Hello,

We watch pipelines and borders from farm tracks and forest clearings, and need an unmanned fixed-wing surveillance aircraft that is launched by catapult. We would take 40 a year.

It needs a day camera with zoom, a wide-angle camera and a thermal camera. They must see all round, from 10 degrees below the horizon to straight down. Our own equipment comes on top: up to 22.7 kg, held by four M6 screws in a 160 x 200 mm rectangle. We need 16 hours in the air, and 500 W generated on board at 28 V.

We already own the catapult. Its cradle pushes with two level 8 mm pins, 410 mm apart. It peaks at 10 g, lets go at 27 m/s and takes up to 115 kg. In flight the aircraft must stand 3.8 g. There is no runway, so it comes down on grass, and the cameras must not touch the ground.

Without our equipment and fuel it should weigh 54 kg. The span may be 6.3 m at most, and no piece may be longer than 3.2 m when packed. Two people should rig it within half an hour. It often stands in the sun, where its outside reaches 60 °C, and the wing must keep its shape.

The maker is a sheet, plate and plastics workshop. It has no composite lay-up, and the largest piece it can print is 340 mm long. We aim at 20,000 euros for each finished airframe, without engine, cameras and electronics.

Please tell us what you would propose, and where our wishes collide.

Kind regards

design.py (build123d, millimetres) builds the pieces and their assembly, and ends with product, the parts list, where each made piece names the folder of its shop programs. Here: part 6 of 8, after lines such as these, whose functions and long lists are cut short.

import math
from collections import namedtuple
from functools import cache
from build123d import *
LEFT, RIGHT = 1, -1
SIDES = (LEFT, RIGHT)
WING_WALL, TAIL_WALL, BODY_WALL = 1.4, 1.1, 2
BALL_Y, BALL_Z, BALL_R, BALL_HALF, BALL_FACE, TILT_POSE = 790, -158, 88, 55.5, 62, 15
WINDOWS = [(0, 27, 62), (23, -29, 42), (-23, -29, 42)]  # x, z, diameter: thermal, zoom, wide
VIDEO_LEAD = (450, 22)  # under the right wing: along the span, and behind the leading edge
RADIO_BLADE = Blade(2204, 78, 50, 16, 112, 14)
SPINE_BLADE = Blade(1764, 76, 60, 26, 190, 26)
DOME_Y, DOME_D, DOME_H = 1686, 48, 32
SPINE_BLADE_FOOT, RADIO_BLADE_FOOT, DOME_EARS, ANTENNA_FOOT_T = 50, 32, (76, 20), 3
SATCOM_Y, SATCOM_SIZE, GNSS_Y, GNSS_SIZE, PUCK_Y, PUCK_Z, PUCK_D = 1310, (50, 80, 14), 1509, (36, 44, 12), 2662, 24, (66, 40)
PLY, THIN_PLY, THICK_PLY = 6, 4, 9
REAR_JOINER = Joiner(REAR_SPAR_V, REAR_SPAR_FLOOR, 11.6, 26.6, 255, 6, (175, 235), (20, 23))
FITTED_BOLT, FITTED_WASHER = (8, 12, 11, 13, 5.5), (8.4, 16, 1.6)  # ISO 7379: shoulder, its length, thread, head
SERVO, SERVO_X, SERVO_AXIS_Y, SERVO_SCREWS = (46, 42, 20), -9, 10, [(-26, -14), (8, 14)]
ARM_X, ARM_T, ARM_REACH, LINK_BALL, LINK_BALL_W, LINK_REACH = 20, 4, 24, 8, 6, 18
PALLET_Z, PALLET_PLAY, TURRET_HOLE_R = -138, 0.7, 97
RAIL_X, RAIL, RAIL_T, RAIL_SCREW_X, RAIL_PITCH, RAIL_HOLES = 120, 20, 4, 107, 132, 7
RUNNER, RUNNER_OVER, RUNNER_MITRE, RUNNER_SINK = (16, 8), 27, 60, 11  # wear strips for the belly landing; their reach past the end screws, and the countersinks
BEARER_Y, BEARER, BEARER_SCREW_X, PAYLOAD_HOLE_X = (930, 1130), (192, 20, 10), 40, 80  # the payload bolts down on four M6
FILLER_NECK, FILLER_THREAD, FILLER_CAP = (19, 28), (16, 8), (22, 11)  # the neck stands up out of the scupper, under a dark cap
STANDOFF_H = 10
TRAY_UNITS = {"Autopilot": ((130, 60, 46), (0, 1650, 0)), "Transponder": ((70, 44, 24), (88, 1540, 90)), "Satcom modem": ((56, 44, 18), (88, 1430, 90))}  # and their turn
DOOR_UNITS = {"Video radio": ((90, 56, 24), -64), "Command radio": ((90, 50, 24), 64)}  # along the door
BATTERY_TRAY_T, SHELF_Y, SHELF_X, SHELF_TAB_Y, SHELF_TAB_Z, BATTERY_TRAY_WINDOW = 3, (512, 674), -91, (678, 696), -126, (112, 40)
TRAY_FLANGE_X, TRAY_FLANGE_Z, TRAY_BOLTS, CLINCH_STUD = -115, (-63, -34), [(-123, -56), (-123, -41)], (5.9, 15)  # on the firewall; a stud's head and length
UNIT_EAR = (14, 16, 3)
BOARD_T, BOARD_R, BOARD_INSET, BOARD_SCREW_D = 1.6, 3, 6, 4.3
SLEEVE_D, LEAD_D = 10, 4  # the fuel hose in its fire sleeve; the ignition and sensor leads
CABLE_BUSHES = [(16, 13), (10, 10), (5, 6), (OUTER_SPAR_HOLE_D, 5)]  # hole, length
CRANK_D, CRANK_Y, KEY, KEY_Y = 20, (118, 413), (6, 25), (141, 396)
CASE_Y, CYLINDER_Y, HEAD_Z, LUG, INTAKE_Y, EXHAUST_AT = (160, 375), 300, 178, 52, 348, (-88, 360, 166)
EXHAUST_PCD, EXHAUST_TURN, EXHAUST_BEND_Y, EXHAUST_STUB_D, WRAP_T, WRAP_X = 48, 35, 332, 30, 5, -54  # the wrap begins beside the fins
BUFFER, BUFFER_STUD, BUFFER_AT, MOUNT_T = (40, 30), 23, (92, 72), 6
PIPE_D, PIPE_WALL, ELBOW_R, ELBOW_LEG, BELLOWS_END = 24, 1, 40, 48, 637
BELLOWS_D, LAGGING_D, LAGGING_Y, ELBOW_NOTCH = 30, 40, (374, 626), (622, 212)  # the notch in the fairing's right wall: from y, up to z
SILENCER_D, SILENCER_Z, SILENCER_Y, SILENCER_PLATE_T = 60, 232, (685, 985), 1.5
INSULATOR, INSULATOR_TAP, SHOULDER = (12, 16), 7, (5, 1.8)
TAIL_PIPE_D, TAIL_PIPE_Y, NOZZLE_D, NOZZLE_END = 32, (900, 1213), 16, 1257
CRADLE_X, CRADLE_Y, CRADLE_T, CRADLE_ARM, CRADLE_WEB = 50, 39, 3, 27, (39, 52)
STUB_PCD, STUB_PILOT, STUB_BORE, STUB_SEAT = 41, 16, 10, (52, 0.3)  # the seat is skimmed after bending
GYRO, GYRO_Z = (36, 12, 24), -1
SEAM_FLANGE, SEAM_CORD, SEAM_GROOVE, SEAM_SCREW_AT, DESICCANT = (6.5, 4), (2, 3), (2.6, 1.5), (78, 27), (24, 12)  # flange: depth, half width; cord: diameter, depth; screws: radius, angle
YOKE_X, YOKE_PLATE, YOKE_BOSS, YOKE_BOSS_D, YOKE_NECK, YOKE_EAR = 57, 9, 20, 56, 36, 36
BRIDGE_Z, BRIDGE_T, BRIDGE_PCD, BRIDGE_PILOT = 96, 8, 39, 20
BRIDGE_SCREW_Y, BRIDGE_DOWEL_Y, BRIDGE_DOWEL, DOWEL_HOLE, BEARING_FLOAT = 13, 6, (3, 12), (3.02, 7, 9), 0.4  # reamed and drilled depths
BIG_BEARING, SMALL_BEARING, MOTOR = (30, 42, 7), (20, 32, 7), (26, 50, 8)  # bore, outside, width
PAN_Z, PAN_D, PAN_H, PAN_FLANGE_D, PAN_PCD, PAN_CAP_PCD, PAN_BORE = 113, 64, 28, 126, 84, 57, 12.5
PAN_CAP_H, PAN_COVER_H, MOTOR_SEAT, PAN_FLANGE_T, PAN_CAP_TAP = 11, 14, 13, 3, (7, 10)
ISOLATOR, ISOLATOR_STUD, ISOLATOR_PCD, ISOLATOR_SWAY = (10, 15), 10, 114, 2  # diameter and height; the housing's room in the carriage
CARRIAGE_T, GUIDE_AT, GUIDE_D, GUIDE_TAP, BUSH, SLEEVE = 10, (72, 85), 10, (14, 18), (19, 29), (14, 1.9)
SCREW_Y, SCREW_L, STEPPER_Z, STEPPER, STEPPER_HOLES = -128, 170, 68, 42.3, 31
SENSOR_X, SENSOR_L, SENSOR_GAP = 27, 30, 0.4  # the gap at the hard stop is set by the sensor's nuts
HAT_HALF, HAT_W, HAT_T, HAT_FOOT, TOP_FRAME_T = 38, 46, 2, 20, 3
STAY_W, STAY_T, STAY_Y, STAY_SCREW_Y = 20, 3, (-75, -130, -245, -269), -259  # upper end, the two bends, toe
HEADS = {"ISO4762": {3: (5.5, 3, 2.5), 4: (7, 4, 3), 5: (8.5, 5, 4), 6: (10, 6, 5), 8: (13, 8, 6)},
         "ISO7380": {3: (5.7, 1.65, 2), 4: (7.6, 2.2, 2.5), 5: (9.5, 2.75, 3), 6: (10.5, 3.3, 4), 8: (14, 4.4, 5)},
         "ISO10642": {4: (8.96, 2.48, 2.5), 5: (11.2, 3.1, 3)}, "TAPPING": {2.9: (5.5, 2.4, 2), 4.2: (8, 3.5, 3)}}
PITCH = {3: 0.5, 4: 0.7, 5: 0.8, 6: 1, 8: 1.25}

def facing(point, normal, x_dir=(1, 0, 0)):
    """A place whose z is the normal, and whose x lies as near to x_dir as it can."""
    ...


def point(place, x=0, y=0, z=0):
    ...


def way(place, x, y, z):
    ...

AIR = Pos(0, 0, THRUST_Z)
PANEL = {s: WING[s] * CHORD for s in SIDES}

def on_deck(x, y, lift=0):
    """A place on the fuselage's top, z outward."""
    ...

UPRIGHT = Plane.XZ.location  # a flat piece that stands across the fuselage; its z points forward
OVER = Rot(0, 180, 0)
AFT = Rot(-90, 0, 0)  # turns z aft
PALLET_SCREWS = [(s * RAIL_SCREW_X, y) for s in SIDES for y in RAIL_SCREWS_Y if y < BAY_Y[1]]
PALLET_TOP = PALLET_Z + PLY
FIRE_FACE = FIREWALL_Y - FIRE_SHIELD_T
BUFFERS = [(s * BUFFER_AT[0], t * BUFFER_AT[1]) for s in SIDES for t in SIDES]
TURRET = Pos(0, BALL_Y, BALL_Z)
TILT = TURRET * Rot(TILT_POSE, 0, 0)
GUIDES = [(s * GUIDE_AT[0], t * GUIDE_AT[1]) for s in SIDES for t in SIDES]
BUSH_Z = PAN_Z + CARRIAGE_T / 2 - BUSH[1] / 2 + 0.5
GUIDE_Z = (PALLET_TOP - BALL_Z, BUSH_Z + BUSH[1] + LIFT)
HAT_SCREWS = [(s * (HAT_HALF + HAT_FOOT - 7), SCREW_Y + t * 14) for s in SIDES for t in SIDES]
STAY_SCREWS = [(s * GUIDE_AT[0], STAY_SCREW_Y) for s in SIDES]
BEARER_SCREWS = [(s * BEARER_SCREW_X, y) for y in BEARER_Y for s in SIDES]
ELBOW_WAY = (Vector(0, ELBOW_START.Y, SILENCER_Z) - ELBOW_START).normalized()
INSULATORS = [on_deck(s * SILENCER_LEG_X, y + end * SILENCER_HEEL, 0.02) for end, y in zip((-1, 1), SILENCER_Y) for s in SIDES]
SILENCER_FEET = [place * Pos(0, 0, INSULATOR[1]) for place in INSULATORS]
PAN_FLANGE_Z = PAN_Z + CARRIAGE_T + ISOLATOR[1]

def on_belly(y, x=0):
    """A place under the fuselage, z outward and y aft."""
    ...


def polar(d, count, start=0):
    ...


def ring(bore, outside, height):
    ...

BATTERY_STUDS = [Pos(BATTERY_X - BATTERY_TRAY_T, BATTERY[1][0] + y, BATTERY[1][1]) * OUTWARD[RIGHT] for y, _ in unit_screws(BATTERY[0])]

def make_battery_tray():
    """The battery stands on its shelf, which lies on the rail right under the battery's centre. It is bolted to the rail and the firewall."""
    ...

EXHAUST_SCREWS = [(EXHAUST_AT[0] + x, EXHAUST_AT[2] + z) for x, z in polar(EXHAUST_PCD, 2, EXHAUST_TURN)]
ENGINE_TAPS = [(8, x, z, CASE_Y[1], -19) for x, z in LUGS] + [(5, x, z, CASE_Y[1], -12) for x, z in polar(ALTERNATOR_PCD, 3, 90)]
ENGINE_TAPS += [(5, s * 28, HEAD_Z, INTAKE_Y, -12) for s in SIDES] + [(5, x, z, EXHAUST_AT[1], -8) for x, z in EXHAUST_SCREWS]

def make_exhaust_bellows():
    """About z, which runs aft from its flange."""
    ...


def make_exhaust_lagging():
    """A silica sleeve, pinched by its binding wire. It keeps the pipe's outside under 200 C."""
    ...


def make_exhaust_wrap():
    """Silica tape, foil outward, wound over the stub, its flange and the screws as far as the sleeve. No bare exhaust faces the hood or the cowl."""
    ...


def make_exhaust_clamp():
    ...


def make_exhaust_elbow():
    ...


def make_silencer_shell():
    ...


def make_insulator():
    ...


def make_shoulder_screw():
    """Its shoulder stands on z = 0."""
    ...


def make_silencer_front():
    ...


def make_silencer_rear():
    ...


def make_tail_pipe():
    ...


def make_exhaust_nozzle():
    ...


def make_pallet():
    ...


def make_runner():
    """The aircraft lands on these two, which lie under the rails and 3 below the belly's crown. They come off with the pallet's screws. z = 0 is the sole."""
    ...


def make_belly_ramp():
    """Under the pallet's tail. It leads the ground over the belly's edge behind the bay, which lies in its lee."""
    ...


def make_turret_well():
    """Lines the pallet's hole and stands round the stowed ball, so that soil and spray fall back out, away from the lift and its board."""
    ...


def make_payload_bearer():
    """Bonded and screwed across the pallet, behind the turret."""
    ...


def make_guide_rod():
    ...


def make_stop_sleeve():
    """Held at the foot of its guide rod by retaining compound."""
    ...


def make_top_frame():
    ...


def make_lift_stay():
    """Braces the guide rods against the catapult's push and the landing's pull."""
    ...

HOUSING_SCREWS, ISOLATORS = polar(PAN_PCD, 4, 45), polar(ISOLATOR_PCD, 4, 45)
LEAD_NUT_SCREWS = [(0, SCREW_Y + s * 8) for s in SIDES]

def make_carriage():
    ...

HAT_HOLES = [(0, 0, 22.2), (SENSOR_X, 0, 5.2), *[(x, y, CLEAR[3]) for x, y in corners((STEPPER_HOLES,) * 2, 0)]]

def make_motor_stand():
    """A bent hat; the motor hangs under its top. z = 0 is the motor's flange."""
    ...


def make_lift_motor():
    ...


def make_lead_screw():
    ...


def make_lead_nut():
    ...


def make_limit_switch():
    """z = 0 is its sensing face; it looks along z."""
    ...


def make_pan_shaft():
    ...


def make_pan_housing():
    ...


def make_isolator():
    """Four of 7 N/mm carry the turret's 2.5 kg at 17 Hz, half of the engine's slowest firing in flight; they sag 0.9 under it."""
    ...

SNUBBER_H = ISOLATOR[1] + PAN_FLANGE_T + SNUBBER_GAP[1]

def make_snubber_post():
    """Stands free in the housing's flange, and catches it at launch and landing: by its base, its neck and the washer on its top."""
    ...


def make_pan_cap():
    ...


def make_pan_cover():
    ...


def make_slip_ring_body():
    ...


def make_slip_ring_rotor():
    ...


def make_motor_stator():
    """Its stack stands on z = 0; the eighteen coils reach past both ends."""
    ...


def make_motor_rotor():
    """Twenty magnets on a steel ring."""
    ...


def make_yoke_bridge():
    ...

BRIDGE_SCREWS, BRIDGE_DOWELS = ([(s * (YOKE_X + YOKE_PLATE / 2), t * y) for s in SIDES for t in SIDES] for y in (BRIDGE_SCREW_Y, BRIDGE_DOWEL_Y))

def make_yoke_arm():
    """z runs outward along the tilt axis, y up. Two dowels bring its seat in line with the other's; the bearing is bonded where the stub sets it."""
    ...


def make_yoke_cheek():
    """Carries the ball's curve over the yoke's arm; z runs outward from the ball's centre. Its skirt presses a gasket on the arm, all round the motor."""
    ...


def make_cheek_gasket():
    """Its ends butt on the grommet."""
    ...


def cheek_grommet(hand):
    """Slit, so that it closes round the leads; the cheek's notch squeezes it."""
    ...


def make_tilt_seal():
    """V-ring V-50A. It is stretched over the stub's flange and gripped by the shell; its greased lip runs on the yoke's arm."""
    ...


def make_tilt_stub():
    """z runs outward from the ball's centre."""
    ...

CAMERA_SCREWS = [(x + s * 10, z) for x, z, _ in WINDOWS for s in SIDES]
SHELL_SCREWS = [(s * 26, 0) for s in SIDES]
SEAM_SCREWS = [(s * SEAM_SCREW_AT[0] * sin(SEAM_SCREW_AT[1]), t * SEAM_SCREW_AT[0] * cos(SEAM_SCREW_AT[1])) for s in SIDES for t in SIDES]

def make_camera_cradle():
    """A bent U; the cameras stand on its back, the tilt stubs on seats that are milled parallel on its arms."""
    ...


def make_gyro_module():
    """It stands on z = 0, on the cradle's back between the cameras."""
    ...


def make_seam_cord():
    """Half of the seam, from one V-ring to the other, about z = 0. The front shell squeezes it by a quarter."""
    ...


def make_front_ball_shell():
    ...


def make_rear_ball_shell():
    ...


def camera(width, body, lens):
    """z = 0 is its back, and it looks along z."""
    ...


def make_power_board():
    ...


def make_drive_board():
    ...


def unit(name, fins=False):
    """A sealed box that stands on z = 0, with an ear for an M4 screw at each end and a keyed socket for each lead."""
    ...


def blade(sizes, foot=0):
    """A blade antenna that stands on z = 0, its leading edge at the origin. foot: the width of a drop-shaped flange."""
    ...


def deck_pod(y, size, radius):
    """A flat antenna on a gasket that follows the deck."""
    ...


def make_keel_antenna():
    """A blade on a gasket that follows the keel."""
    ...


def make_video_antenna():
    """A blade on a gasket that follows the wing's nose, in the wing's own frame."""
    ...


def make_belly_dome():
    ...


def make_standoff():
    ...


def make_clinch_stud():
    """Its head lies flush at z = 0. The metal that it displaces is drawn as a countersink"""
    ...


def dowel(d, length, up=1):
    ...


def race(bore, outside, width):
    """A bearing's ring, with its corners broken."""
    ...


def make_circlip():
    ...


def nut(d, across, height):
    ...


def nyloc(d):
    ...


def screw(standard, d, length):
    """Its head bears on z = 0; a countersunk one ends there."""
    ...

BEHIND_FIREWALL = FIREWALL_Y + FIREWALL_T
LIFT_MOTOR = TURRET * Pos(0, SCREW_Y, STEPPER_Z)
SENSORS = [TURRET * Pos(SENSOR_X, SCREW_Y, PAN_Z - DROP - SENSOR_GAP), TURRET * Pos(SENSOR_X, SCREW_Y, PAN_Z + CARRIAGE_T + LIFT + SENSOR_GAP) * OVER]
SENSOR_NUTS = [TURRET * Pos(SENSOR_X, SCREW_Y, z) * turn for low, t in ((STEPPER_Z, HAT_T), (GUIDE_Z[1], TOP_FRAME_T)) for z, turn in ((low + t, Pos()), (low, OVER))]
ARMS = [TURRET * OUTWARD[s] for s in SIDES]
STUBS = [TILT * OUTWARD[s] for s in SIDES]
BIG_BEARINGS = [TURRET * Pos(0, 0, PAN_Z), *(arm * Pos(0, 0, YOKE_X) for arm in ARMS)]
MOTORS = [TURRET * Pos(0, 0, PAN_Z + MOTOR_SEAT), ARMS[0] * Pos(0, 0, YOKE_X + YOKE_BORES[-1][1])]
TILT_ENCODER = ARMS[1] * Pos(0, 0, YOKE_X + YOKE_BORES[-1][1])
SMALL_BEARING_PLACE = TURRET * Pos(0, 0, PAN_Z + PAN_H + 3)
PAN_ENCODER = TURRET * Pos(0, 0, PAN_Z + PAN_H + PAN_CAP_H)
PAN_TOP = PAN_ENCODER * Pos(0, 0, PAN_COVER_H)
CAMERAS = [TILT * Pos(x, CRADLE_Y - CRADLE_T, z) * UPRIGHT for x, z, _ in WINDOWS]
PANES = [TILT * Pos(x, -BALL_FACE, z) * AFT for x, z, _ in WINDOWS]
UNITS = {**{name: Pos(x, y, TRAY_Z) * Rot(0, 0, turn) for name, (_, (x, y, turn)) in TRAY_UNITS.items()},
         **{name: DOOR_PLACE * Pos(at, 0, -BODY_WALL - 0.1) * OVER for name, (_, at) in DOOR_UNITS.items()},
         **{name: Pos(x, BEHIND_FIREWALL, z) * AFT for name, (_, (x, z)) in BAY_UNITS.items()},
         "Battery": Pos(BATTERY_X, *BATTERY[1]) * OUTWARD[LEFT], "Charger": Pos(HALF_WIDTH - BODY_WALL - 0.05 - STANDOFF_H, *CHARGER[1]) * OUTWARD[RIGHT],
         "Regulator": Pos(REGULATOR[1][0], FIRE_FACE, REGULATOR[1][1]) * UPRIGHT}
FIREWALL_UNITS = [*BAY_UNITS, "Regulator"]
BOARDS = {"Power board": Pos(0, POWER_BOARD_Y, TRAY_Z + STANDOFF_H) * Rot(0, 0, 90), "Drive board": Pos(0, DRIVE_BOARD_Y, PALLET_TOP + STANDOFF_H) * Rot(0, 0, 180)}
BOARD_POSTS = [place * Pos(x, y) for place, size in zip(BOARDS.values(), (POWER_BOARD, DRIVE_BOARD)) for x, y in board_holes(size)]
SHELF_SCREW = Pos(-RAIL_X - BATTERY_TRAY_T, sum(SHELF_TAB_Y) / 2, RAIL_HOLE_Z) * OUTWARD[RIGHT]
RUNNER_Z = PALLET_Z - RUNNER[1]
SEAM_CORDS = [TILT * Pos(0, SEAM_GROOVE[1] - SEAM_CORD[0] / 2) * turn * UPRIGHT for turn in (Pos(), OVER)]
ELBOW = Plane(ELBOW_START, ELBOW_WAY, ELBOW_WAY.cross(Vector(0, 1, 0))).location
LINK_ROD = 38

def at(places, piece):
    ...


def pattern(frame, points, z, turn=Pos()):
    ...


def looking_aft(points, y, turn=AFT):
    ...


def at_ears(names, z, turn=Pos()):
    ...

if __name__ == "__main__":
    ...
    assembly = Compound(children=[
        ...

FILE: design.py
        *at(looking_aft(BUFFERS, BEHIND_FIREWALL + 2), nut(8, 13, 6.8)),  # Buffer nut
        AIR * Pos(EXHAUST_AT) * AFT * Rot(0, 0, -EXHAUST_TURN) * make_exhaust_bellows(),  # Exhaust bellows-1
        AIR * Pos(EXHAUST_AT[0], LAGGING_Y[0], EXHAUST_AT[2]) * AFT * make_exhaust_lagging(),  # Exhaust lagging-1
        AIR * make_exhaust_wrap(),  # Exhaust wrap-1
        AIR * Pos(EXHAUST_AT[0], BELLOWS_END - 10, EXHAUST_AT[2]) * AFT * Rot(0, 0, 90) * make_exhaust_clamp(),  # Exhaust clamp-1
        *at(looking_aft(EXHAUST_SCREWS, EXHAUST_AT[1] + 4), screw("ISO4762", 5, 10)),  # Exhaust screw
        AIR * ELBOW * make_exhaust_elbow(),  # Exhaust elbow-1
        AIR * facing((0, SILENCER_Y[0], SILENCER_Z), (0, 1, 0), ELBOW_WAY) * make_silencer_shell(),  # Silencer shell-1
        AIR * make_silencer_front(),  # Silencer front-1
        AIR * make_silencer_rear(),  # Silencer rear-1
        AIR * Pos(0, TAIL_PIPE_Y[0], SILENCER_Z) * AFT * make_tail_pipe(),  # Tail pipe-1
        AIR * Pos(0, TAIL_PIPE_Y[1], SILENCER_Z) * AFT * make_exhaust_nozzle(),  # Exhaust nozzle-1
        *at(INSULATORS, make_insulator()),  # Insulator
        *at([p * OVER * Pos(0, 0, BODY_WALL + 0.05) for p in INSULATORS], ring(4.3, 12, 1)),  # Insulator washer
        *at([p * OVER * Pos(0, 0, BODY_WALL + 1.05) for p in INSULATORS], screw("ISO7380", 4, 8)),  # Insulator screw
        *at([p * Pos(0, 0, SILENCER_PLATE_T) for p in SILENCER_FEET[:2]], screw("ISO4762", 4, 6)),  # Silencer screw
        *at(SILENCER_FEET[2:], make_shoulder_screw()),  # Silencer shoulder screw
        *at([p * Pos(0, 0, -STANDOFF_H) for p in BOARD_POSTS + at_ears(["Charger"], 0)], make_standoff()),  # Standoff
        AIR * make_battery_tray(),  # Battery tray-1
        *at(BATTERY_STUDS, make_clinch_stud()),  # Battery stud
        AIR * SHELF_SCREW * screw("ISO7380", 4, 16),  # Shelf screw-1
        *at(looking_aft(TRAY_BOLTS, FIRE_FACE, UPRIGHT), screw("ISO7380", 4, 25)),  # Battery tray screw
        *at([SHELF_SCREW * OVER * Pos(0, 0, BATTERY_TRAY_T + RAIL_T), *looking_aft(TRAY_BOLTS, BEHIND_FIREWALL + BATTERY_TRAY_T)], nyloc(4)),  # Battery tray nut
        AIR * UNITS["Battery"] * unit("Battery"),  # Battery-1
        AIR * UNITS["Charger"] * unit("Charger", fins=True),  # Charger-1
        *at(at_ears(["Battery"], UNIT_EAR[2]), nyloc(4)),  # Battery nut
        *at(at_ears(["Charger"], UNIT_EAR[2]), screw("ISO7380", 4, 10)),  # Charger screw
        AIR * UNITS["Autopilot"] * unit("Autopilot"),  # Autopilot-1
        AIR * UNITS["Transponder"] * unit("Transponder"),  # Transponder-1
        AIR * UNITS["Satcom modem"] * unit("Satcom modem"),  # Satcom modem-1
        *at(at_ears(TRAY_UNITS, UNIT_EAR[2]), screw("ISO7380", 4, 16)),  # Tray screw
        AIR * UNITS["Video radio"] * unit("Video radio"),  # Video radio-1
        AIR * UNITS["Command radio"] * unit("Command radio"),  # Command radio-1
        *at(at_ears(DOOR_UNITS, -BODY_WALL, OVER), screw("ISO7380", 4, 12)),  # Radio screw
        *at(at_ears(DOOR_UNITS, UNIT_EAR[2]), nyloc(4)),  # Radio nut
        AIR * UNITS["Engine controller"] * unit("Engine controller"),  # Engine controller-1
        AIR * UNITS["Header tank"] * unit("Header tank"),  # Header tank-1
        AIR * UNITS["Fuel pump"] * unit("Fuel pump"),  # Fuel pump-1
        AIR * UNITS["Regulator"] * unit("Regulator", fins=True),  # Regulator-1
        *at(at_ears(FIREWALL_UNITS, UNIT_EAR[2]), screw("ISO7380", 4, 20)),  # Firewall screw
        AIR * BOARDS["Power board"] * make_power_board(),  # Power board-1
        AIR * BOARDS["Drive board"] * make_drive_board(),  # Drive board-1
        *at([p * Pos(0, 0, BOARD_T) for p in BOARD_POSTS], screw("ISO7380", 4, 8)),  # Board screw
        AIR * deck_pod(SATCOM_Y, SATCOM_SIZE, 14),  # Satcom antenna-1
        AIR * deck_pod(GNSS_Y, GNSS_SIZE, 16),  # GNSS antenna-1
        AIR * on_deck(0, SPINE_BLADE.y, 0.1) * blade(SPINE_BLADE, foot=SPINE_BLADE_FOOT),  # Spine antenna-1
        AIR * on_belly(DOME_Y) * Pos(0, 0, 0.1) * make_belly_dome(),  # Belly antenna-1
        AIR * on_belly(RADIO_BLADE.y) * Pos(0, 0, 0.1) * blade(RADIO_BLADE, foot=RADIO_BLADE_FOOT),  # Radio antenna-1
        AIR * make_keel_antenna(),  # Keel antenna-1
        AIR * PANEL[RIGHT] * Pos(-VIDEO_LEAD[0], 0, 0) * make_video_antenna(),  # Video antenna-1
        AIR * Pos(0, 0, PALLET_Z + PLY / 2) * make_pallet(),  # Pallet-1
        *at([Pos(s * RAIL_SCREW_X, 0, RUNNER_Z) for s in SIDES], make_runner()),  # Runner
        *at(pattern(Pos(), PALLET_SCREWS, RUNNER_Z + (RUNNER_SINK - HEADS["ISO10642"][4][0]) / 2, OVER), screw("ISO10642", 4, 20)),  # Pallet screw
        AIR * make_belly_ramp(),  # Belly ramp-1
        AIR * Pos(0, BALL_Y, 0) * make_turret_well(),  # Turret well-1
        *at([Pos(0, y, PALLET_TOP + BEARER[2] / 2) for y in BEARER_Y], make_payload_bearer()),  # Payload bearer
        *at(pattern(Pos(), BEARER_SCREWS, PALLET_Z, OVER), screw("ISO10642", 4, 16)),  # Bearer screw
        *at(pattern(TURRET, GUIDES, GUIDE_Z[0]), make_guide_rod()),  # Guide rod
        *at(pattern(TURRET, GUIDES, GUIDE_Z[0] - PLY, OVER), screw("ISO10642", 5, 16)),  # Guide screw
        *at(pattern(TURRET, GUIDES, GUIDE_Z[0]), make_stop_sleeve()),  # Stop sleeve
        AIR * TURRET * Pos(0, 0, GUIDE_Z[1] + TOP_FRAME_T / 2) * make_top_frame(),  # Top frame-1
        *at(pattern(TURRET, GUIDES[::2], GUIDE_Z[1] + TOP_FRAME_T), screw("ISO4762", 5, 12)),  # Top frame screw
        *at([TURRET * Pos(x, 0, 0) for x, _ in STAY_SCREWS], make_lift_stay()),  # Lift stay
        *at(pattern(TURRET, GUIDES[1::2], GUIDE_Z[1] + TOP_FRAME_T + STAY_T), screw("ISO4762", 5, 16)),  # Stay screw
        AIR * LIFT_MOTOR * make_motor_stand(),  # Motor stand-1
        *at(pattern(TURRET, HAT_SCREWS + STAY_SCREWS, GUIDE_Z[0] - PLY, OVER), screw("ISO10642", 4, 16)),  # Stand screw
        *at(pattern(TURRET, HAT_SCREWS, GUIDE_Z[0] + HAT_T) + pattern(TURRET, STAY_SCREWS, GUIDE_Z[0] + STAY_T), nyloc(4)),  # Stand nut
        AIR * LIFT_MOTOR * make_lift_motor(),  # Lift motor-1
        AIR * LIFT_MOTOR * make_lead_screw(),  # Lead screw-1
        AIR * TURRET * Pos(0, SCREW_Y, PAN_Z) * make_lead_nut(),  # Lead nut-1
        *at(pattern(LIFT_MOTOR, HAT_HOLES[2:], HAT_T), screw("ISO4762", 3, 6)),  # Motor screw
        *at(pattern(TURRET, LEAD_NUT_SCREWS, PAN_Z + CARRIAGE_T), screw("ISO4762", 3, 14)),  # Lead nut screw
        *at(SENSORS, make_limit_switch()),  # Limit switch
        *at(SENSOR_NUTS, nut(5, 8, 2.5)),  # Switch nut
        AIR * TURRET * Pos(0, 0, PAN_Z + CARRIAGE_T / 2) * make_carriage(),  # Carriage-1
        *at(pattern(TURRET, GUIDES, BUSH_Z), ring(GUIDE_D + 0.03, BUSH[0] - 0.02, BUSH[1])),  # Guide bush
        AIR * TURRET * make_pan_housing(),  # Pan housing-1
        *at(pattern(TURRET, ISOLATORS, PAN_Z + CARRIAGE_T), make_isolator()),  # Isolator
        *at(pattern(TURRET, ISOLATORS, PAN_FLANGE_Z + PAN_FLANGE_T), nyloc(4)),  # Isolator nut
        *at(pattern(TURRET, HOUSING_SCREWS, PAN_Z + CARRIAGE_T), make_snubber_post()),  # Snubber post
        *at(pattern(TURRET, HOUSING_SCREWS, PAN_Z + CARRIAGE_T + SNUBBER_H), ring(4.3, 12, 1)),  # Isolator washer
        *at(pattern(TURRET, HOUSING_SCREWS, PAN_Z + CARRIAGE_T + SNUBBER_H + 1), screw("ISO4762", 4, 30)),  # Housing screw
        AIR * TURRET * make_pan_shaft(),  # Pan shaft-1
        AIR * TURRET * make_pan_cap(),  # Pan cap-1
        AIR * TURRET * make_pan_cover(),  # Pan cover-1
        *at(pattern(PAN_TOP, polar(PAN_CAP_PCD, 4), 0), screw("ISO4762", 3, 30)),  # Pan cap screw
        *at(BIG_BEARINGS, race(BIG_BEARING[0], 34, BIG_BEARING[2])),  # Main bearing inner ring
        *at(BIG_BEARINGS, race(34.1, *BIG_BEARING[1:])),  # Main bearing outer ring
        AIR * SMALL_BEARING_PLACE * race(SMALL_BEARING[0], 23.8, SMALL_BEARING[2]),  # Top bearing inner ring-1
        AIR * SMALL_BEARING_PLACE * race(23.9, *SMALL_BEARING[1:]),  # Top bearing outer ring-1
        AIR * SMALL_BEARING_PLACE * Pos(0, 0, SMALL_BEARING[2]) * make_circlip(),  # Circlip-1
        *at(MOTORS, make_motor_stator()),  # Gimbal stator
        *at(MOTORS, make_motor_rotor()),  # Gimbal rotor
        AIR * PAN_ENCODER * ring(36, 44, 6),  # Pan encoder reader-1
        AIR * PAN_ENCODER * Pos(0, 0, 1) * ring(SMALL_BEARING[0], 35, 4),  # Pan encoder ring-1
        AIR * TILT_ENCODER * ring(41, MOTOR[1], 7),  # Tilt encoder reader-1
        AIR * TILT_ENCODER * ring(MOTOR[0], 40, 6),  # Tilt encoder ring-1
        AIR * PAN_TOP * make_slip_ring_body(),  # Slip ring body-1
        AIR * PAN_TOP * make_slip_ring_rotor(),  # Slip ring rotor-1
        AIR * TURRET * Pos(0, 0, BRIDGE_Z + BRIDGE_T / 2) * make_yoke_bridge(),  # Yoke bridge-1
        *at(pattern(TURRET, polar(BRIDGE_PCD, 4, 45), BRIDGE_Z, OVER), screw("ISO4762", 3, 14)),  # Pan shaft screw
        *at([arm * Pos(0, 0, YOKE_X) for arm in ARMS], make_yoke_arm()),  # Yoke arm
        *at(pattern(TURRET, BRIDGE_SCREWS, BRIDGE_Z + BRIDGE_T), screw("ISO4762", 4, 16)),  # Bridge screw
        *at(pattern(TURRET, BRIDGE_DOWELS, BRIDGE_Z - BRIDGE_DOWEL[1] / 2), dowel(*BRIDGE_DOWEL)),  # Bridge dowel
        *at(ARMS, make_yoke_cheek()),  # Yoke cheek
        *at(ARMS, make_cheek_gasket()),  # Cheek gasket
        AIR * ARMS[0] * cheek_grommet(LEFT),  # Motor grommet-1
        AIR * ARMS[1] * cheek_grommet(RIGHT),  # Encoder grommet-1
        *at([arm * Pos(s * YOKE_EAR, 0, YOKE_X + YOKE_PLATE + 4) for arm in ARMS for s in SIDES], screw("ISO4762", 3, 12)),  # Cheek screw
        AIR * TILT * make_camera_cradle(),  # Camera cradle-1
        *at(STUBS, make_tilt_stub()),  # Tilt stub
        *at(STUBS, make_tilt_seal()),  # Tilt seal
        *at([p for stub in STUBS for p in pattern(stub, polar(STUB_PCD, 3, 90), CRADLE_X + 4)], screw("ISO7380", 3, 8)),  # Stub screw
        AIR * CAMERAS[0] * camera(44, 50, 54),  # Thermal camera-1
        AIR * CAMERAS[1] * camera(42, 66, 37),  # Zoom camera-1
        AIR * CAMERAS[2] * camera(42, 40, 34),  # Wide camera-1
        AIR * TILT * Pos(0, CRADLE_Y - CRADLE_T, GYRO_Z) * UPRIGHT * make_gyro_module(),  # Gyro module-1
        *at([TILT * p for p in looking_aft(CAMERA_SCREWS, CRADLE_Y)], screw("ISO7380", 3, 8)),  # Camera screw
        AIR * TILT * make_rear_ball_shell(),  # Rear ball shell-1
        *at(SEAM_CORDS, make_seam_cord()),  # Seam cord
        AIR * TILT * Pos(0, CRADLE_Y, 0) * AFT * ring(0, *DESICCANT),  # Desiccant-1
        AIR * TILT * make_front_ball_shell(),  # Front ball shell-1
        *at([TILT * p for p in looking_aft(SHELL_SCREWS, CRADLE_Y + 4)], screw("ISO4762", 3, 8)),  # Shell screw
        *at([TILT * p for p in looking_aft(SEAM_SCREWS, 4)], screw("TAPPING", 2.9, 13)),  # Seam screw
        AIR * PANES[0] * ring(0, WINDOWS[0][2], 2),  # Thermal window-1
        AIR * PANES[1] * ring(0, WINDOWS[1][2], 2),  # Zoom window-1
        AIR * PANES[2] * ring(0, WINDOWS[2][2], 2),  # Wide window-1
    ])

    # ------------------------------------------------------------ pieces

    def of(name, first=1, last=None):
        """The copies of a piece from one number to another."""
        return [f"{name}-{k}" for k in range(first, (last or first) + 1)]

    def one(*names, k=1):
        return [f"{name}-{k}" for name in names]

    def share(name, k, count):
        """The k-th set of so many copies."""
        return of(name, (k - 1) * count + 1, k * count)

    def xyz(place, *local):
        return [round(v, 3) for v in point(AIR * place, *local)]

    def axis(place, *local):
        return [round(v, 6) for v in way(place, *local)]

    def made(material, finish, *names):
        return {name: {"folder": name.lower().replace(" ", "_"), "material": material, "finish": finish} for name in names}

    def bought(name, grams, material, finish, **more):
        return {"bought": name, "grams": grams, "material": material, "finish": finish, **more}

    def tapped(d, start, end, pitch=None):
        return {"male": False, "d": d, "pitch": pitch or PITCH[d], "from": list(start), "to": list(end)}

    def boxed(name, label, grams, finish="black anodised aluminium", material="aluminium"):
        return {name: bought(label, grams, material, finish)}

    GREY, PALE, WHITE, BARE, DARK = "#aaa9a5 paint", "#c9cad6 paint", "#dcdcdc paint", "aluminium", "#1c1c1c paint"
    ALLOY, SHEET_ALLOY, STAINLESS = "aluminium 6061-T6", "aluminium 5052-H32", "stainless steel 304"
    ENGINE = "single-cylinder four-stroke petrol motor 190 cc, 7.5 kW at 6500 rpm, air-cooled, fuel-injected, with crank and head sensors and a 1:10 taper nose"
    ALTERNATOR = "permanent-magnet alternator 100 x 40, bore 20, 500 W, three-phase, class H windings and magnets, 180 C"
    THROTTLE = "throttle body 26 with gasket, injector, air filter and servo 28 V 0.3 N m"
    SERVO_UNIT = "sealed flight servo 46 x 42 x 20, 28 V 0.6 A, 1.5 N m, 200 deg/s, metal gears, with arm"
    BALL_LINK = "ball link M3, ball 8"
    LIFT_UNIT = f"NEMA 17 stepper motor 1.5 A with lead screw Tr8 x 2 x {SCREW_L} and tapped flange nut"
    TORQUE_MOTOR = "frameless gimbal motor 50 x 14, bore 26, brushless, 28 V, 14 ohm, 0.32 N m/A: 0.25 N m at 0.8 A, peak 0.6 N m at 1.9 A"
    THIN_BEARING = "thin section bearing 30 x 42 x 7, radial, sealed, 2.9 kN"
    PAN_SENSOR, TILT_SENSOR = (f"magnetic encoder ring and reader {d}, bore {bore}, absolute 18 bit, 5 V" for d, bore in ((44, 20), (50, 26)))
    SLIP_RING = "capsule slip ring 12.4, 18 ways of 2 A"
    CAMERA_TAPS = [tapped(3, (s * 10, 0, 0), (s * 10, 0, 7)) for s in SIDES]
    TANK_LAYERS = ("Front lower", "Rear lower", "Front upper", "Rear upper")
    # Every metal thread without a self-locking nut is put together with threadlocker
    FASTENERS = {
        "ISO4762 M8x90": ["Engine bolt"], "ISO4762 M8x60": ["Joiner bolt"], "ISO4762 M8x25": ["Crank bolt"], "ISO7380 M8x20": ["Wing bolt"],
        "ISO4762 M6x70": ["Spinner bolt"], "ISO4762 M6x55": ["Prop bolt"], "ISO4762 M6x45": ["Tail bolt"], "ISO4762 M6x35": ["Front post screw"], "ISO4762 M6x30": ["Rear post screw"],
        "ISO4762 M5x50": ["Alternator screw"], "ISO4762 M5x16": ["Throttle screw", "Stay screw"], "ISO4762 M5x12": ["Top frame screw"], "ISO4762 M5x10": ["Exhaust screw"], "ISO10642 M5x16": ["Guide screw"], "ISO7380 M5x8": ["Clip screw"],
        "ISO4762 M4x30": ["Housing screw"], "ISO4762 M4x16": ["Bridge screw"], "ISO4762 M4x6": ["Silencer screw"], "ISO10642 M4x16": ["Stand screw", "Bearer screw"], "ISO10642 M4x20": ["Pallet screw"],
        "ISO7380 M4x25": ["Tip screw", "Battery tray screw"], "ISO7380 M4x20": ["Firewall screw", "Bracket screw", "Firewall cleat screw"], "ISO7380 M4x16": ["Tray screw", "Cleat screw", "Shelf screw"], "ISO7380 M4x12": ["Radio screw"],
        "ISO7380 M4x10": ["Deck screw", "Charger screw", "Hood screw"], "ISO7380 M4x8": ["Board screw", "Cowl screw", "Insulator screw", "Rim screw", "Hood bracket screw", "Rail screw"], "ISO7380 M4x6": ["Cowl seam screw"],
        "ISO4762 M3x30": ["Pan cap screw"], "ISO4762 M3x16": ["Link screw"], "ISO4762 M3x14": ["Lead nut screw", "Pan shaft screw"], "ISO4762 M3x12": ["Cheek screw"], "ISO4762 M3x8": ["Shell screw"], "ISO4762 M3x6": ["Motor screw"],
        "ISO7380 M3x8": ["Stub screw", "Camera screw"], "ISO7380 M3x6": ["Door screw", "Hatch screw", "Servo screw", "Coupling screw"],
        "TAPPING 4.2x9.5": ["Heat plate front screw", "Pin screw"], "TAPPING 2.9x9.5": ["Heat plate screw"], "TAPPING 2.9x13": ["Seam screw"],
        "ISO7089 M8": ["Rear wing washer"], "ISO7089 M6": ["Tail washer"], "ISO7040 M8": ["Joiner nut", "Mount nut"], "ISO4032 M8": ["Buffer nut"], "ISO10511 M4": ["Stand nut", "Radio nut", "Battery nut", "Battery tray nut", "Isolator nut"], "ISO10511 M3": ["Link nut"], "ISO4035 M5x0.5": ["Switch nut"],
        f"ROD M3x{LINK_ROD}": ["Push rod"], "ISO2338 6x12": ["Tip dowel"], "ISO2338 3x12": ["Bridge dowel"], "BEARING 6804": ["Top bearing inner ring", "Top bearing outer ring"]}
    pieces = {
        **made("PC", GREY, "Left fuselage half", "Right fuselage half", "Left cowl half", "Right cowl half", "Left upper skin", "Left lower skin", "Right upper skin", "Right lower skin",
               "Left upper tip skin", "Left lower tip skin", "Right upper tip skin", "Right lower tip skin", "Aileron skin A", "Aileron skin B",
               "Upper tail skin", "Lower tail skin", "Elevator skin", "Right rudder skin", "Left rudder skin"),
        **made("PC", "grey plastic", "Wire conduit", "Deck strap", "Keel strap", "Belly strap"),
        **made("foam", "#e8e2c8 plastic", *(f"{name} core" for name in TANK_LAYERS), "Trailing core", "Lower box core",
               *(f"{hand} {name} core" for hand in ("Left", "Right") for name in ("upper nose", "lower nose", "upper box"))),  # rigid, closed-cell, 60 kg/m3
        **made("PET", "white plastic", *(f"{name} liner" for name in TANK_LAYERS)),
        **made("phenolic laminate", GREY, "Runner"),
        **made("PA12", GREY, "Left winglet", "Right winglet", "Ground plane", "Top hatch", "Tail cap", "Puck base", "Left gill", "Right gill", "Hood", "Front bearer", "Rear bearer", "Left root fairing", "Right root fairing"),
        **made("PA12", GREY, "Belly ramp", "Turret well", "Scupper"),
        **made("PA12", WHITE, "Front ball shell", "Rear ball shell", "Yoke cheek"),
        **made("plywood", "birch", "Firewall", "Wing frame", "Pin frame", "Bulkhead", "Cone frame", "Tail frame", "Avionics tray", "Bay sill", "Aileron spar",
               "Nose baffle", "Break nose rib", "Root tail rib", "Break rib", "Middle rib", "Outer rib", "End rib", "Tip root rib", "Tip end rib",
               "Aileron inner rib", "Aileron middle rib", "Aileron outer rib", "Tail spar", "Inner tail rib", "Outer tail rib", "Elevator inner rib", "Elevator outer rib",
               "Fin spar", "Fin rib", "Keel rib", "Rudder lower rib", "Rudder middle rib", "Rudder upper rib", "Aileron inner horn rib", "Aileron outer horn rib", "Elevator horn rib", "Rudder horn rib"),
        **made("plywood", GREY, "Pallet"),
        **made("aluminium 7075-T6", BARE, "Wing joiner", "Rear joiner", "Main spar", "Outer spar", "Launch shoe", "Tip tube", "Pan shaft", "Tilt stub"),
        **made(ALLOY, BARE, "Bay rail", "Joiner post", "Rear spar", "Longeron", "Door frame", "Tip lug", "Hinge arm", "Servo frame", "Tail tube", "Fin cap", "Cowl bracket", "Cowl tab", "Prop washer", "Payload bearer",
               "Left hood bracket", "Right hood bracket", "Spinner post", "Engine mount", "Engine post", "Stop sleeve", "Top frame", "Carriage", "Pan housing", "Pan cap", "Yoke bridge",
               "Root nose rib", "Root rib", "Rail cleat", "Firewall cleat", "Snubber post"),
        **made(ALLOY, GREY, "Backplate", "Tail saddle", "Drain mast"),
        **made(ALLOY, WHITE, "Yoke arm"),
        **made(ALLOY, "#444444 paint", "Nose cup"),
        **made("PA12", "black plastic", "Pan cover", "Fuel well"),
        **made(SHEET_ALLOY, BARE, "Motor stand", "Lift stay", "Camera cradle", "Control horn", "Battery tray"),
        **made(SHEET_ALLOY, GREY, "Avionics door", "Spinner"),
        **made(SHEET_ALLOY, "#757573 paint", "Spine nose", "Spine fairing"),
        **made(SHEET_ALLOY, PALE, "Servo hatch"),
        **made(SHEET_ALLOY, "#b0b0b0 paint", "Cover strip"),
        **made(STAINLESS, "stainless steel", "Fire shield", "Heat plate", "Pipe steady", "Aileron pin", "Elevator pin", "Rudder pin", "Exhaust elbow", "Silencer shell", "Silencer front", "Silencer rear", "Tail pipe", "Exhaust nozzle"),
        **made("alloy steel 42CrMo4", "blackened steel", "Prop hub"),
        **made("hardened shaft steel", "ground steel", "Guide rod"),
        **made("FR4", "green plastic", "Power board", "Drive board"),
        "Left access plate": {"folder": "access_plate", "material": SHEET_ALLOY, "finish": DARK},
        "Right access plate": {"folder": "access_plate", "material": SHEET_ALLOY, "finish": PALE},
        **{name: {"bought": size} for size, names in FASTENERS.items() for name in names},
        **{name: bought(f"large or penny washer ISO7093 {size}, zinc steel", grams, "steel", "zinc steel") for size, grams, names in (
            ("M8, 24 x 2", 6, ("Joiner washer", "Buffer washer", "Wing washer")), ("M6, 18 x 1.6", 2.8, ("Post washer",)), ("M4, 12 x 1", 0.8, ("Insulator washer", "Isolator washer", "Cleat washer"))) for name in names},
        "Crank washer": bought("shaft end washer 28 x 5 for M8, hardened", 22, "steel", "blackened steel"),
        **{name: bought(f"cable bush {d} x {length}", grams, "rubber NBR", "black rubber") for name, (d, length), grams in zip(("Firewall bush", "Cable bush", "Lead bush", "Spar bush"), CABLE_BUSHES, (1.2, 0.5, 0.1, 0.9))},
        **{name: bought(f"fireproof cable bush {CABLE_BUSHES[0][0]} x {CABLE_BUSHES[0][1]}, bore {bore}", grams, "rubber FKM", "black rubber") for name, bore, grams in (("Hose bush", SLEEVE_D, 2), ("Lead grommet", LEAD_D, 3))},
        **{name: bought(f"P-clip {d} for M5, stainless with silicone lining", grams, STAINLESS, "stainless steel") for name, d, grams in (("Hose clip", SLEEVE_D, 6), ("Lead clip", LEAD_D, 4))},

        "Rear wing bolt": bought("shoulder screw ISO 7379 8 x 12, M6, grade 12.9", 12, "alloy steel", "blackened steel",
                                 threads=[{**tapped(REAR_JOINER.thread, (0, 0, -FITTED_BOLT[1]), (0, 0, -FITTED_BOLT[1] - FITTED_BOLT[2])), "male": True}]),
        "Battery stud": bought("self-clinching stud M4 x 15, flush head", 1.5, "steel", "zinc steel", threads=[{**tapped(4, (0, 0, -BATTERY_TRAY_T), (0, 0, -CLINCH_STUD[1])), "male": True}]),
        "Nutplate": bought("bonded nutplate M4", 4, "stainless steel", "stainless steel", threads=[tapped(4, (0, 0, 0), (0, 0, 6))]),
        "Standoff": bought("bonded standoff M4 x 10", 5, "stainless steel", "stainless steel", threads=[tapped(4, (0, 0, STANDOFF_H), (0, 0, 1.5))]),
        "Engine": bought(ENGINE, 8000, "aluminium", "cast aluminium", threads=[tapped(d, (x, y, z), (x, y + deep, z)) for d, x, z, y, deep in ENGINE_TAPS]),
        "Crankshaft": bought(ENGINE, 950, "steel", "steel", threads=[tapped(8, (0, 0, CRANK_Y[0]), (0, 0, CRANK_Y[0] + 24)), tapped(8, (0, 0, CRANK_Y[1]), (0, 0, CRANK_Y[1] - 22))]),
        "Crank key": bought("parallel key DIN6885 A 6 x 6 x 25, steel C45", 6.7, "steel C45", "bright steel"),
        "Propeller": bought("two-blade carbon propeller 27 x 16, six-bolt hub", 380, "carbon fibre", DARK),
        "Alternator stator": bought(ALTERNATOR, 720, "laminated steel and copper", "black anodised aluminium"),
        "Alternator rotor": bought(ALTERNATOR, 480, "steel with magnets", "nickel"),
        "Throttle body": bought(THROTTLE, 310, "aluminium", "black anodised aluminium"),
        "Throttle butterfly": bought(THROTTLE, 12, "brass", "brass"),
        "Engine buffer": bought("rubber buffer mount 40 x 30 M8, two studs 23 mm, chloroprene", 92, "rubber CR on steel plates", "black rubber",
                                threads=[{**tapped(8, (0, 0, z), (0, 0, z + s * BUFFER_STUD)), "male": True} for z, s in ((0, -1), (BUFFER[1], 1))]),
        "Exhaust bellows": bought("corrugated exhaust pipe DN22 x 277, with oval flange, gasket and slit cuff", 190, STAINLESS, "stainless steel"),
        "Exhaust clamp": bought("band clamp 28 x 9", 12, STAINLESS, "stainless steel"),
        "Exhaust lagging": bought("braided silica exhaust sleeve, bore 30 x 5, with stainless foil face and binding wire, 1000 C", 75, "silica fibre", "stainless steel"),
        "Exhaust wrap": bought("silica exhaust wrap tape 25 wide with stainless foil face and binding wire, 1000 C", 30, "silica fibre", "stainless steel"),
        "Heat mat": bought("silica fibre heat mat 5 mm with stainless foil face, 1000 C, cut to shape", 70, "silica fibre", "stainless steel"),
        "Insulator": bought("ceramic standoff insulator 12 x 16, M4 both ends, steatite, 1000 C", 5, "ceramic", "white ceramic", threads=[tapped(4, (0, 0, z), (0, 0, z + s * INSULATOR_TAP)) for z, s in ((0, 1), (INSULATOR[1], -1))]),
        "Silencer shoulder screw": bought("shoulder screw M4 x 5, shoulder 5 x 1.8, stainless", 2.2, STAINLESS, "stainless steel", threads=[{**tapped(4, (0, 0, 0), (0, 0, -5)), "male": True}]),
        "Isolator": bought("silicone buffer mount 10 x 15 M4, two studs 10 mm, 30 Shore A, 7 N/mm", 4, "silicone on steel plates", "blue rubber",
                           threads=[{**tapped(4, (0, 0, z), (0, 0, z + s * ISOLATOR_STUD)), "male": True} for z, s in ((0, -1), (ISOLATOR[1], 1))]),
        "Tilt seal": bought("V-ring seal V-50A", 5, "rubber NBR", "black rubber"),
        "Seam cord": bought("silicone seal cord 2, 40 Shore A, cut to length", 0.7, "silicone", "black rubber"),
        "Cheek gasket": bought("closed-cell foam gasket strip 2.4 x 2, self-adhesive, cut to length", 0.2, "foam", "black rubber"),
        **{name: bought(f"split cable grommet 10 x 7 x 3, for {leads}", 0.2, "silicone", "black rubber") for name, leads in (("Motor grommet", "one lead"), ("Encoder grommet", "two leads"))},
        "Desiccant": bought("silica gel capsule 24 x 12, self-adhesive", 5, "plastic", "white plastic"),
        "Servo": bought(SERVO_UNIT, 120, "aluminium", "black anodised aluminium", threads=[tapped(3, (x, y, s * SERVO[2] / 2), (x, y, s * (SERVO[2] / 2 - 5.5))) for x, y in SERVO_SCREWS for s in SIDES]),
        "Servo arm": bought(SERVO_UNIT, 10, "aluminium", "black anodised aluminium", threads=[tapped(3, (ARM_T / 2, 0, -ARM_REACH), (-ARM_T / 2, 0, -ARM_REACH))]),
        "Link socket": bought(BALL_LINK, 1.2, "glass-filled nylon", "black plastic", threads=[tapped(3, (0, 0, LINK_REACH), (0, 0, LINK_REACH - 10))]),
        "Link ball": bought(BALL_LINK, 1.5, "steel", "nickel"),
        **{name: bought(f"blind-mate connector {label}", grams, "aluminium", "black anodised aluminium") for name, label, grams in (
            ("Wing plug", "16, plug, 8 pins 60 V 5 A and a coaxial contact", 28), ("Wing socket", "16, floating socket, 8 pins 60 V 5 A and a coaxial contact", 22),
            ("Tail plug", "10, plug, 8 pins 60 V 3 A and a coaxial contact", 6), ("Tail socket", "10, floating socket, 8 pins 60 V 3 A and a coaxial contact", 7),
            ("Tip plug", "6, coaxial plug", 3), ("Tip socket", "6, floating coaxial socket", 3))},
        "Ground power socket": bought("ground power socket 16 with cap, two poles, 30 V 20 A", 20, "aluminium", "#7a7a78 paint"),
        "Fuel coupling": bought("blind-mate dry-break twin fuel coupling, flanged nipple with a spigot for a bladder's neck, bores 6 and 4", 34, "aluminium", "aluminium"),
        "Fuel socket": bought("blind-mate dry-break twin fuel coupling, floating socket, bores 6 and 4, FKM seals", 11, "aluminium", "aluminium"),
        "Neck clamp": bought("stepless band clamp 30 x 7", 4, STAINLESS, "stainless steel"),
        **{f"{hand} {row} fuel cell": bought(f"bladder fuel cell {litres} l, petrol-proof polyurethane on nylon, with neck, slosh baffles and float valve", grams, "coated fabric", "#c8a020 rubber")
           for hand in ("Left", "Right") for row, litres, grams in (("front", 4.8, 185), ("rear", 7.7, 245))},
        "Fuel filler": bought("pressure-fuelling valve 16, with an M16 x 1 thread for its cap", 24, "aluminium", "aluminium", threads=[{**tapped(FILLER_THREAD[0], (0, 0, FILLER_NECK[1]), (0, 0, FILLER_NECK[1] + FILLER_THREAD[1]), 1), "male": True}]),
        "Filler cap": bought("sealing cap M16 x 1", 6, "aluminium", "black anodised aluminium", threads=[tapped(FILLER_THREAD[0], (0, 0, 0), (0, 0, FILLER_THREAD[1] + 1), 1)]),
        "Tank vent": bought("fuel tank vent 14 x 20, which lets air in, and relieves at 0.03 bar", 8, "aluminium", "aluminium"),
        "Static port": bought("flush static port 6 with hose nipple", 2, "aluminium", "#555555 paint"),
        "Pitot tube": bought("pitot tube 4, bent square", 4, STAINLESS, "stainless steel"),
        "Safety plug": bought("two-pole safety switch plug 16, 30 V 20 A: one pole for the battery, one for ignition and fuel pump", 22, "aluminium", "#7a7a78 paint"),
        **boxed("Battery", "lithium-ion battery 7S 25.9 V 10 Ah with 20 A fuse, protection board and thermistor", 1150, "black plastic", "lithium-ion cells in a case"),
        **boxed("Charger", "lithium-ion charger 7S, 22 to 32 V in, 2 A to 28.0 V out, with thermistor input", 110),
        **boxed("Autopilot", "autopilot 28 V 5 W with gyros, air data, two GNSS receivers and three isolated RS-485 ports with bias", 260),
        **boxed("Transponder", "Mode S transponder 1090 MHz, 28 V 4 W, with upper and lower antenna ports", 100),
        **boxed("Satcom modem", "satellite modem 1.6 GHz, 28 V 3 W", 70),
        **boxed("Video radio", "C-band video radio 28 V 25 W, cooled through its base, with two antenna ports", 190),
        **boxed("Command radio", "UHF command radio 28 V 10 W, cooled through its base, with two antenna ports", 150),
        **boxed("Engine controller", "engine controller 28 V 3 A with crank and head sensor inputs, ignition and pump outputs", 280),
        **boxed("Header tank", "header tank 0.8 l with filter", 170, "white plastic", "HDPE"),
        **boxed("Fuel pump", "fuel pump 28 V 0.6 A, 3 bar, with regulator", 130),
        **boxed("Regulator", "rectifier and regulator 28 V 500 W", 210),
        **{name: bought(label, grams, "glass laminate", finish) for name, label, grams, finish in (
            ("Mast antenna", "transponder stub antenna 1090 MHz", 25, "#555555 paint"), ("Satcom antenna", "satellite patch antenna 1.6 GHz", 60, WHITE), ("GNSS antenna", "GNSS patch antenna", 30, WHITE),
            ("Tail puck antenna", "GNSS puck antenna", 25, WHITE), ("Spine antenna", "UHF blade antenna 190", 150, GREY), ("Belly antenna", "transponder dome antenna 1090 MHz", 45, GREY),
            ("Radio antenna", "C-band blade antenna 112", 60, GREY), ("Keel antenna", "UHF blade antenna 72", 50, GREY))},
        "Video antenna": bought("C-band blade antenna 180", 190, "glass laminate", GREY),
        "Lift motor": bought(LIFT_UNIT, 274, "laminated steel", "black paint", threads=[tapped(3, (x, y, 0), (x, y, -4.5)) for x, y, _ in HAT_HOLES[2:]]),
        "Lead screw": bought(LIFT_UNIT, 58, STAINLESS, "rolled steel"),
        "Lead nut": bought(LIFT_UNIT, 14, "brass", "brass", threads=[tapped(3, (x, y, 0), (x, y, -3.5)) for x, y in polar(16, 2, 90)]),
        "Limit switch": bought("inductive proximity switch M5, NPN, 10 to 30 V, switches at 1 mm on any metal", 4, "stainless steel", "stainless steel", threads=[{**tapped(5, (0, 0, 0), (0, 0, -SENSOR_L), 0.5), "male": True}]),
        "Guide bush": bought("linear ball bush 10 x 19 x 29, standard, 372 N", 30, "bearing steel", "ground steel"),
        "Main bearing inner ring": bought(THIN_BEARING, 11, "bearing steel", "ground steel"),
        "Main bearing outer ring": bought(THIN_BEARING, 14, "bearing steel", "ground steel"),
        "Circlip": bought("shaft circlip DIN 471 20 x 1.2, groove 19 x 1.3", 1.3, "spring steel", "blackened spring steel", flexible=True),
        "Gimbal stator": bought(TORQUE_MOTOR, 76, "laminated silicon steel and copper", "copper"),
        "Gimbal rotor": bought(TORQUE_MOTOR, 22, "steel ring with neodymium magnets", "nickel"),
        "Pan encoder reader": bought(PAN_SENSOR, 8, "potted board", "black plastic"),
        "Pan encoder ring": bought(PAN_SENSOR, 18, "steel", "steel"),
        "Tilt encoder reader": bought(TILT_SENSOR, 9, "potted board", "black plastic"),
        "Tilt encoder ring": bought(TILT_SENSOR, 28, "steel", "steel"),
        "Slip ring body": bought(SLIP_RING, 10, "plastic", "black plastic"),
        "Slip ring rotor": bought(SLIP_RING, 3, "plastic", "black plastic"),
        "Thermal camera": bought("thermal camera 640 x 512, 50 mm lens, 12 V 4 W", 310, "aluminium", "black anodised aluminium", threads=CAMERA_TAPS),
        "Zoom camera": bought("day camera, 30 x zoom, 12 V 4 W", 230, "aluminium", "black anodised aluminium", threads=CAMERA_TAPS),
        "Wide camera": bought("day camera, wide angle, 12 V 2 W", 120, "aluminium", "black anodised aluminium", threads=CAMERA_TAPS),
        "Gyro module": bought("gimbal sensor module 12 V 1 W: three rate gyros, and a three-way video and serial switch for the cameras", 16, "potted board", "black plastic"),
        "Thermal window": bought("germanium window 62 x 2", 32, "glass", "#a4a4a6 plastic"),
        "Zoom window": bought("coated optical window 42 x 2", 7, "glass", "#15151a plastic"),
        "Wide window": bought("optical window 42 x 2", 7, "glass", "clear"),
    }

    # ------------------------------------------------------------ bodies and joins

    HANDS = {1: "Left", 2: "Right"}
    SURFACES = ("left aileron", "right aileron", "elevator", "rudder")
    BAY_SURFACE = dict(enumerate([SURFACES[k] for k in (0, 0, 1, 1, 2, 2, 3)], 1))
    FLAP_SKINS = {**{SURFACES[k - 1]: one("Aileron skin B", "Aileron skin A", k=k) for k in HANDS}, "elevator": of("Elevator skin", 1, 2)[::-1], "rudder": one("Left rudder skin", "Right rudder skin")}
    FLAP_RIBS = {**{SURFACES[k - 1]: one("Aileron inner rib", "Aileron inner horn rib", "Aileron middle rib", "Aileron outer horn rib", "Aileron outer rib", k=k) for k in HANDS},
                 "elevator": of("Elevator inner rib", 1, 2) + of("Elevator horn rib", 1, 2) + of("Elevator outer rib", 1, 2), "rudder": one("Rudder lower rib", "Rudder horn rib", "Rudder middle rib", "Rudder upper rib")}
    FLAP_PINS = dict(zip(SURFACES, of("Aileron pin", 1, 2) + one("Elevator pin", "Rudder pin")))
    HORN_SKINS = dict(zip(SURFACES, ("Aileron skin B-1", "Aileron skin A-2", "Elevator skin-2", "Right rudder skin-1")))
    BAY_SKINS = dict(zip(SURFACES, one("Left lower skin", "Right lower skin", "Lower tail skin", "Right fuselage half")))
    HALVES = one("Left fuselage half", "Right fuselage half")
    FRAMES = one("Pin frame", "Bulkhead", "Cone frame", "Tail frame", "Avionics tray", "Fin spar", "Fin rib", "Fin cap", "Keel rib")
    STRAP_COPIES = one("Deck strap", "Keel strap", "Belly strap")
    TAIL_RIBS = of("Inner tail rib", 1, 2) + of("Outer tail rib", 1, 2)
    WINDOW_COPIES = one("Thermal window", "Zoom window", "Wide window")
    CAMERA_COPIES = one("Thermal camera", "Zoom camera", "Wide camera")
    GROMMETS = one("Motor grommet", "Encoder grommet")
    FIREWALL_BUSH_COPIES = one("Firewall bush", "Hose bush") + of("Lead grommet", 1, 2)

    def bays(surface):
        return [k for k, name in BAY_SURFACE.items() if name == surface]

    def wing_ribs(k):
        """Those at the root, and those beyond the fuel."""
        return one("Nose baffle", "Root nose rib", "Root rib", "Root tail rib", k=k), one("Break nose rib", "Break rib", "End rib", k=k)

    def tank_layers(kind, side, k):
        return one(*(f"{name} {kind}" for name in TANK_LAYERS if side in name), k=k)

    def outer_cores(side, k):
        return [f"{HANDS[k]} {side} nose core-1", f"Lower box core-{k}" if side == "lower" else f"{HANDS[k]} upper box core-1"]

    def fuel_cells(k):
        return one(f"{HANDS[k]} front fuel cell", f"{HANDS[k]} rear fuel cell")

    def wing_sockets(k):
        return of("Wing socket", k) + share("Fuel well", k, 2)

    def joined(how, these, those):
        return [[a, b, how] for a in these for b in those]

    def paired(how, these, those):
        return [[a, b, how] for a, b in zip(these, those)]

    bodies = {
        "airframe": HALVES,
        "propeller": one("Crankshaft", "Prop hub", "Backplate", "Propeller", "Prop washer", "Spinner", "Spinner post", "Nose cup", "Spinner bolt", "Alternator rotor") + of("Crank key", 1, 2) + of("Crank washer", 1, 2) + of("Crank bolt", 1, 2) + of("Prop bolt", 1, 6) + of("Rim screw", 1, 8),
        "butterfly": of("Throttle butterfly"),
        **{name: [*FLAP_SKINS[name], *FLAP_RIBS[name], FLAP_PINS[name], *(c for k in bays(name) for c in of("Control horn", k) + one("Link ball", "Link screw", "Link nut", k=2 * k))] for name in SURFACES},
        **{f"servo arm {k}": of("Servo arm", k) + one("Link ball", "Link screw", "Link nut", k=2 * k - 1) for k in BAY_SURFACE},
        **{f"push rod {k}": of("Push rod", k) + share("Link socket", k, 2) for k in BAY_SURFACE},
        "lead screw": of("Lead screw"),
        "carriage": one("Carriage", "Lead nut", "Pan housing", "Pan cap", "Pan cover", "Main bearing outer ring", "Top bearing outer ring", "Gimbal stator", "Pan encoder reader", "Slip ring body", "Lead bush")
        + of("Guide bush", 1, 4) + of("Lead nut screw", 1, 2) + of("Isolator", 1, 4) + of("Isolator nut", 1, 4) + of("Snubber post", 1, 4) + of("Isolator washer", 1, 4) + of("Housing screw", 1, 4) + of("Pan cap screw", 1, 4),
        "yoke": one("Pan shaft", "Yoke bridge", "Main bearing inner ring", "Top bearing inner ring", "Circlip", "Gimbal rotor", "Pan encoder ring", "Slip ring rotor", "Tilt encoder reader") + of("Gimbal stator", 2)
        + of("Main bearing outer ring", 2, 3) + of("Yoke arm", 1, 2) + of("Yoke cheek", 1, 2) + of("Pan shaft screw", 1, 4) + of("Bridge screw", 1, 4) + of("Bridge dowel", 1, 4) + of("Cheek screw", 1, 4) + of("Cable bush", 1, 2)
        + of("Cheek gasket", 1, 2) + GROMMETS,
        "ball": one("Camera cradle", "Gyro module", "Rear ball shell", "Front ball shell", "Tilt encoder ring") + CAMERA_COPIES + of("Gimbal rotor", 2) + of("Main bearing inner ring", 2, 3)
        + of("Tilt stub", 1, 2) + of("Stub screw", 1, 6) + of("Camera screw", 1, 6) + of("Shell screw", 1, 2) + of("Seam screw", 1, 4) + WINDOW_COPIES + of("Tilt seal", 1, 2) + of("Seam cord", 1, 2) + of("Desiccant"),
    }

    COWL_HALVES = one("Left cowl half", "Right cowl half")
    joins = [
        [*HALVES, "glue"], *joined("glue", HALVES, FRAMES + one("Firewall", "Front bearer", "Rear bearer") + of("Wing frame", 1, 2)), *joined("glue", of("Bay rail", 1, 2), of("Wing frame", 1, 2) + one("Firewall", "Pin frame", "Bulkhead")),
        *joined("glue", HALVES, STRAP_COPIES + of("Heat mat")), *joined("glue", of("Firewall"), of("Fire shield") + of("Nutplate", 23, 24) + FIREWALL_BUSH_COPIES), *joined("glue", of("Fire shield"), of("Nutplate", 17, 22)),
        *joined("glue", HALVES[:1], of("Nutplate", 1, 3) + one("Nutplate", k=7) + one("Nutplate", k=9) + one("Scupper", "Static port", "Satcom antenna", "GNSS antenna", "Spine antenna", "Belly antenna", "Radio antenna", "Keel antenna") + of("Standoff", 11, 12)),
        *joined("glue", HALVES[1:], of("Nutplate", 4, 6) + one("Nutplate", k=8) + one("Nutplate", k=10) + one("Door frame", "Safety plug", "Ground power socket", "Battery tray") + of("Drain mast", 1, 2) + of("Static port", 2)),
        *joined("glue", of("Bay sill"), HALVES + of("Bay rail", 1, 2)), *joined("press", of("Battery tray"), of("Battery stud", 1, 2)),
        *paired("glue", one("Fuel filler", "Tank vent") + of("Fuel socket", 1, 4), one("Scupper", "Drain mast") + of("Fuel well", 1, 4)),
        *joined("glue", of("Avionics tray"), of("Standoff", 1, 6) + of("Nutplate", 11, 16)), *joined("glue", of("Pallet"), of("Standoff", 7, 10) + of("Payload bearer", 1, 2) + one("Belly ramp", "Turret well")),
        *joined("glue", one("Upper tail skin", "Lower tail skin"), TAIL_RIBS + of("Tail spar") + of("Tail cap", 1, 2)), ["Upper tail skin-1", "Lower tail skin-1", "glue"],
        *joined("glue", of("Tail saddle"), one("Tail tube", "Tail spar", "Lower tail skin", "Tail plug")), *joined("glue", of("Fin cap"), one("Pitot tube", "Tail socket")),
        *joined("glue", of("Tail tube"), TAIL_RIBS), *joined("glue", of("Tail spar"), of("Hinge arm", 7, 10)), *joined("glue", of("Fin spar"), of("Hinge arm", 11, 13)),
        *joined("glue", of("Puck base"), one("Upper tail skin", "Tail puck antenna")), *joined("glue", of("Ground plane"), one("Left upper tip skin", "Mast antenna")),
        *paired("glue", of("Cable bush", 1, 2) + one("Lead bush", "Tip plug", "Tip socket", "Gyro module"), of("Yoke arm", 1, 2) + one("Pan housing", "Tip root rib", "End rib", "Camera cradle")),
        *paired("glue", of("Stop sleeve", 1, 4), of("Guide rod", 1, 4)),
        *paired("glue", COWL_HALVES, one("Left gill", "Right gill")), *joined("glue", COWL_HALVES[:1], of("Cowl tab", 1, 3)),
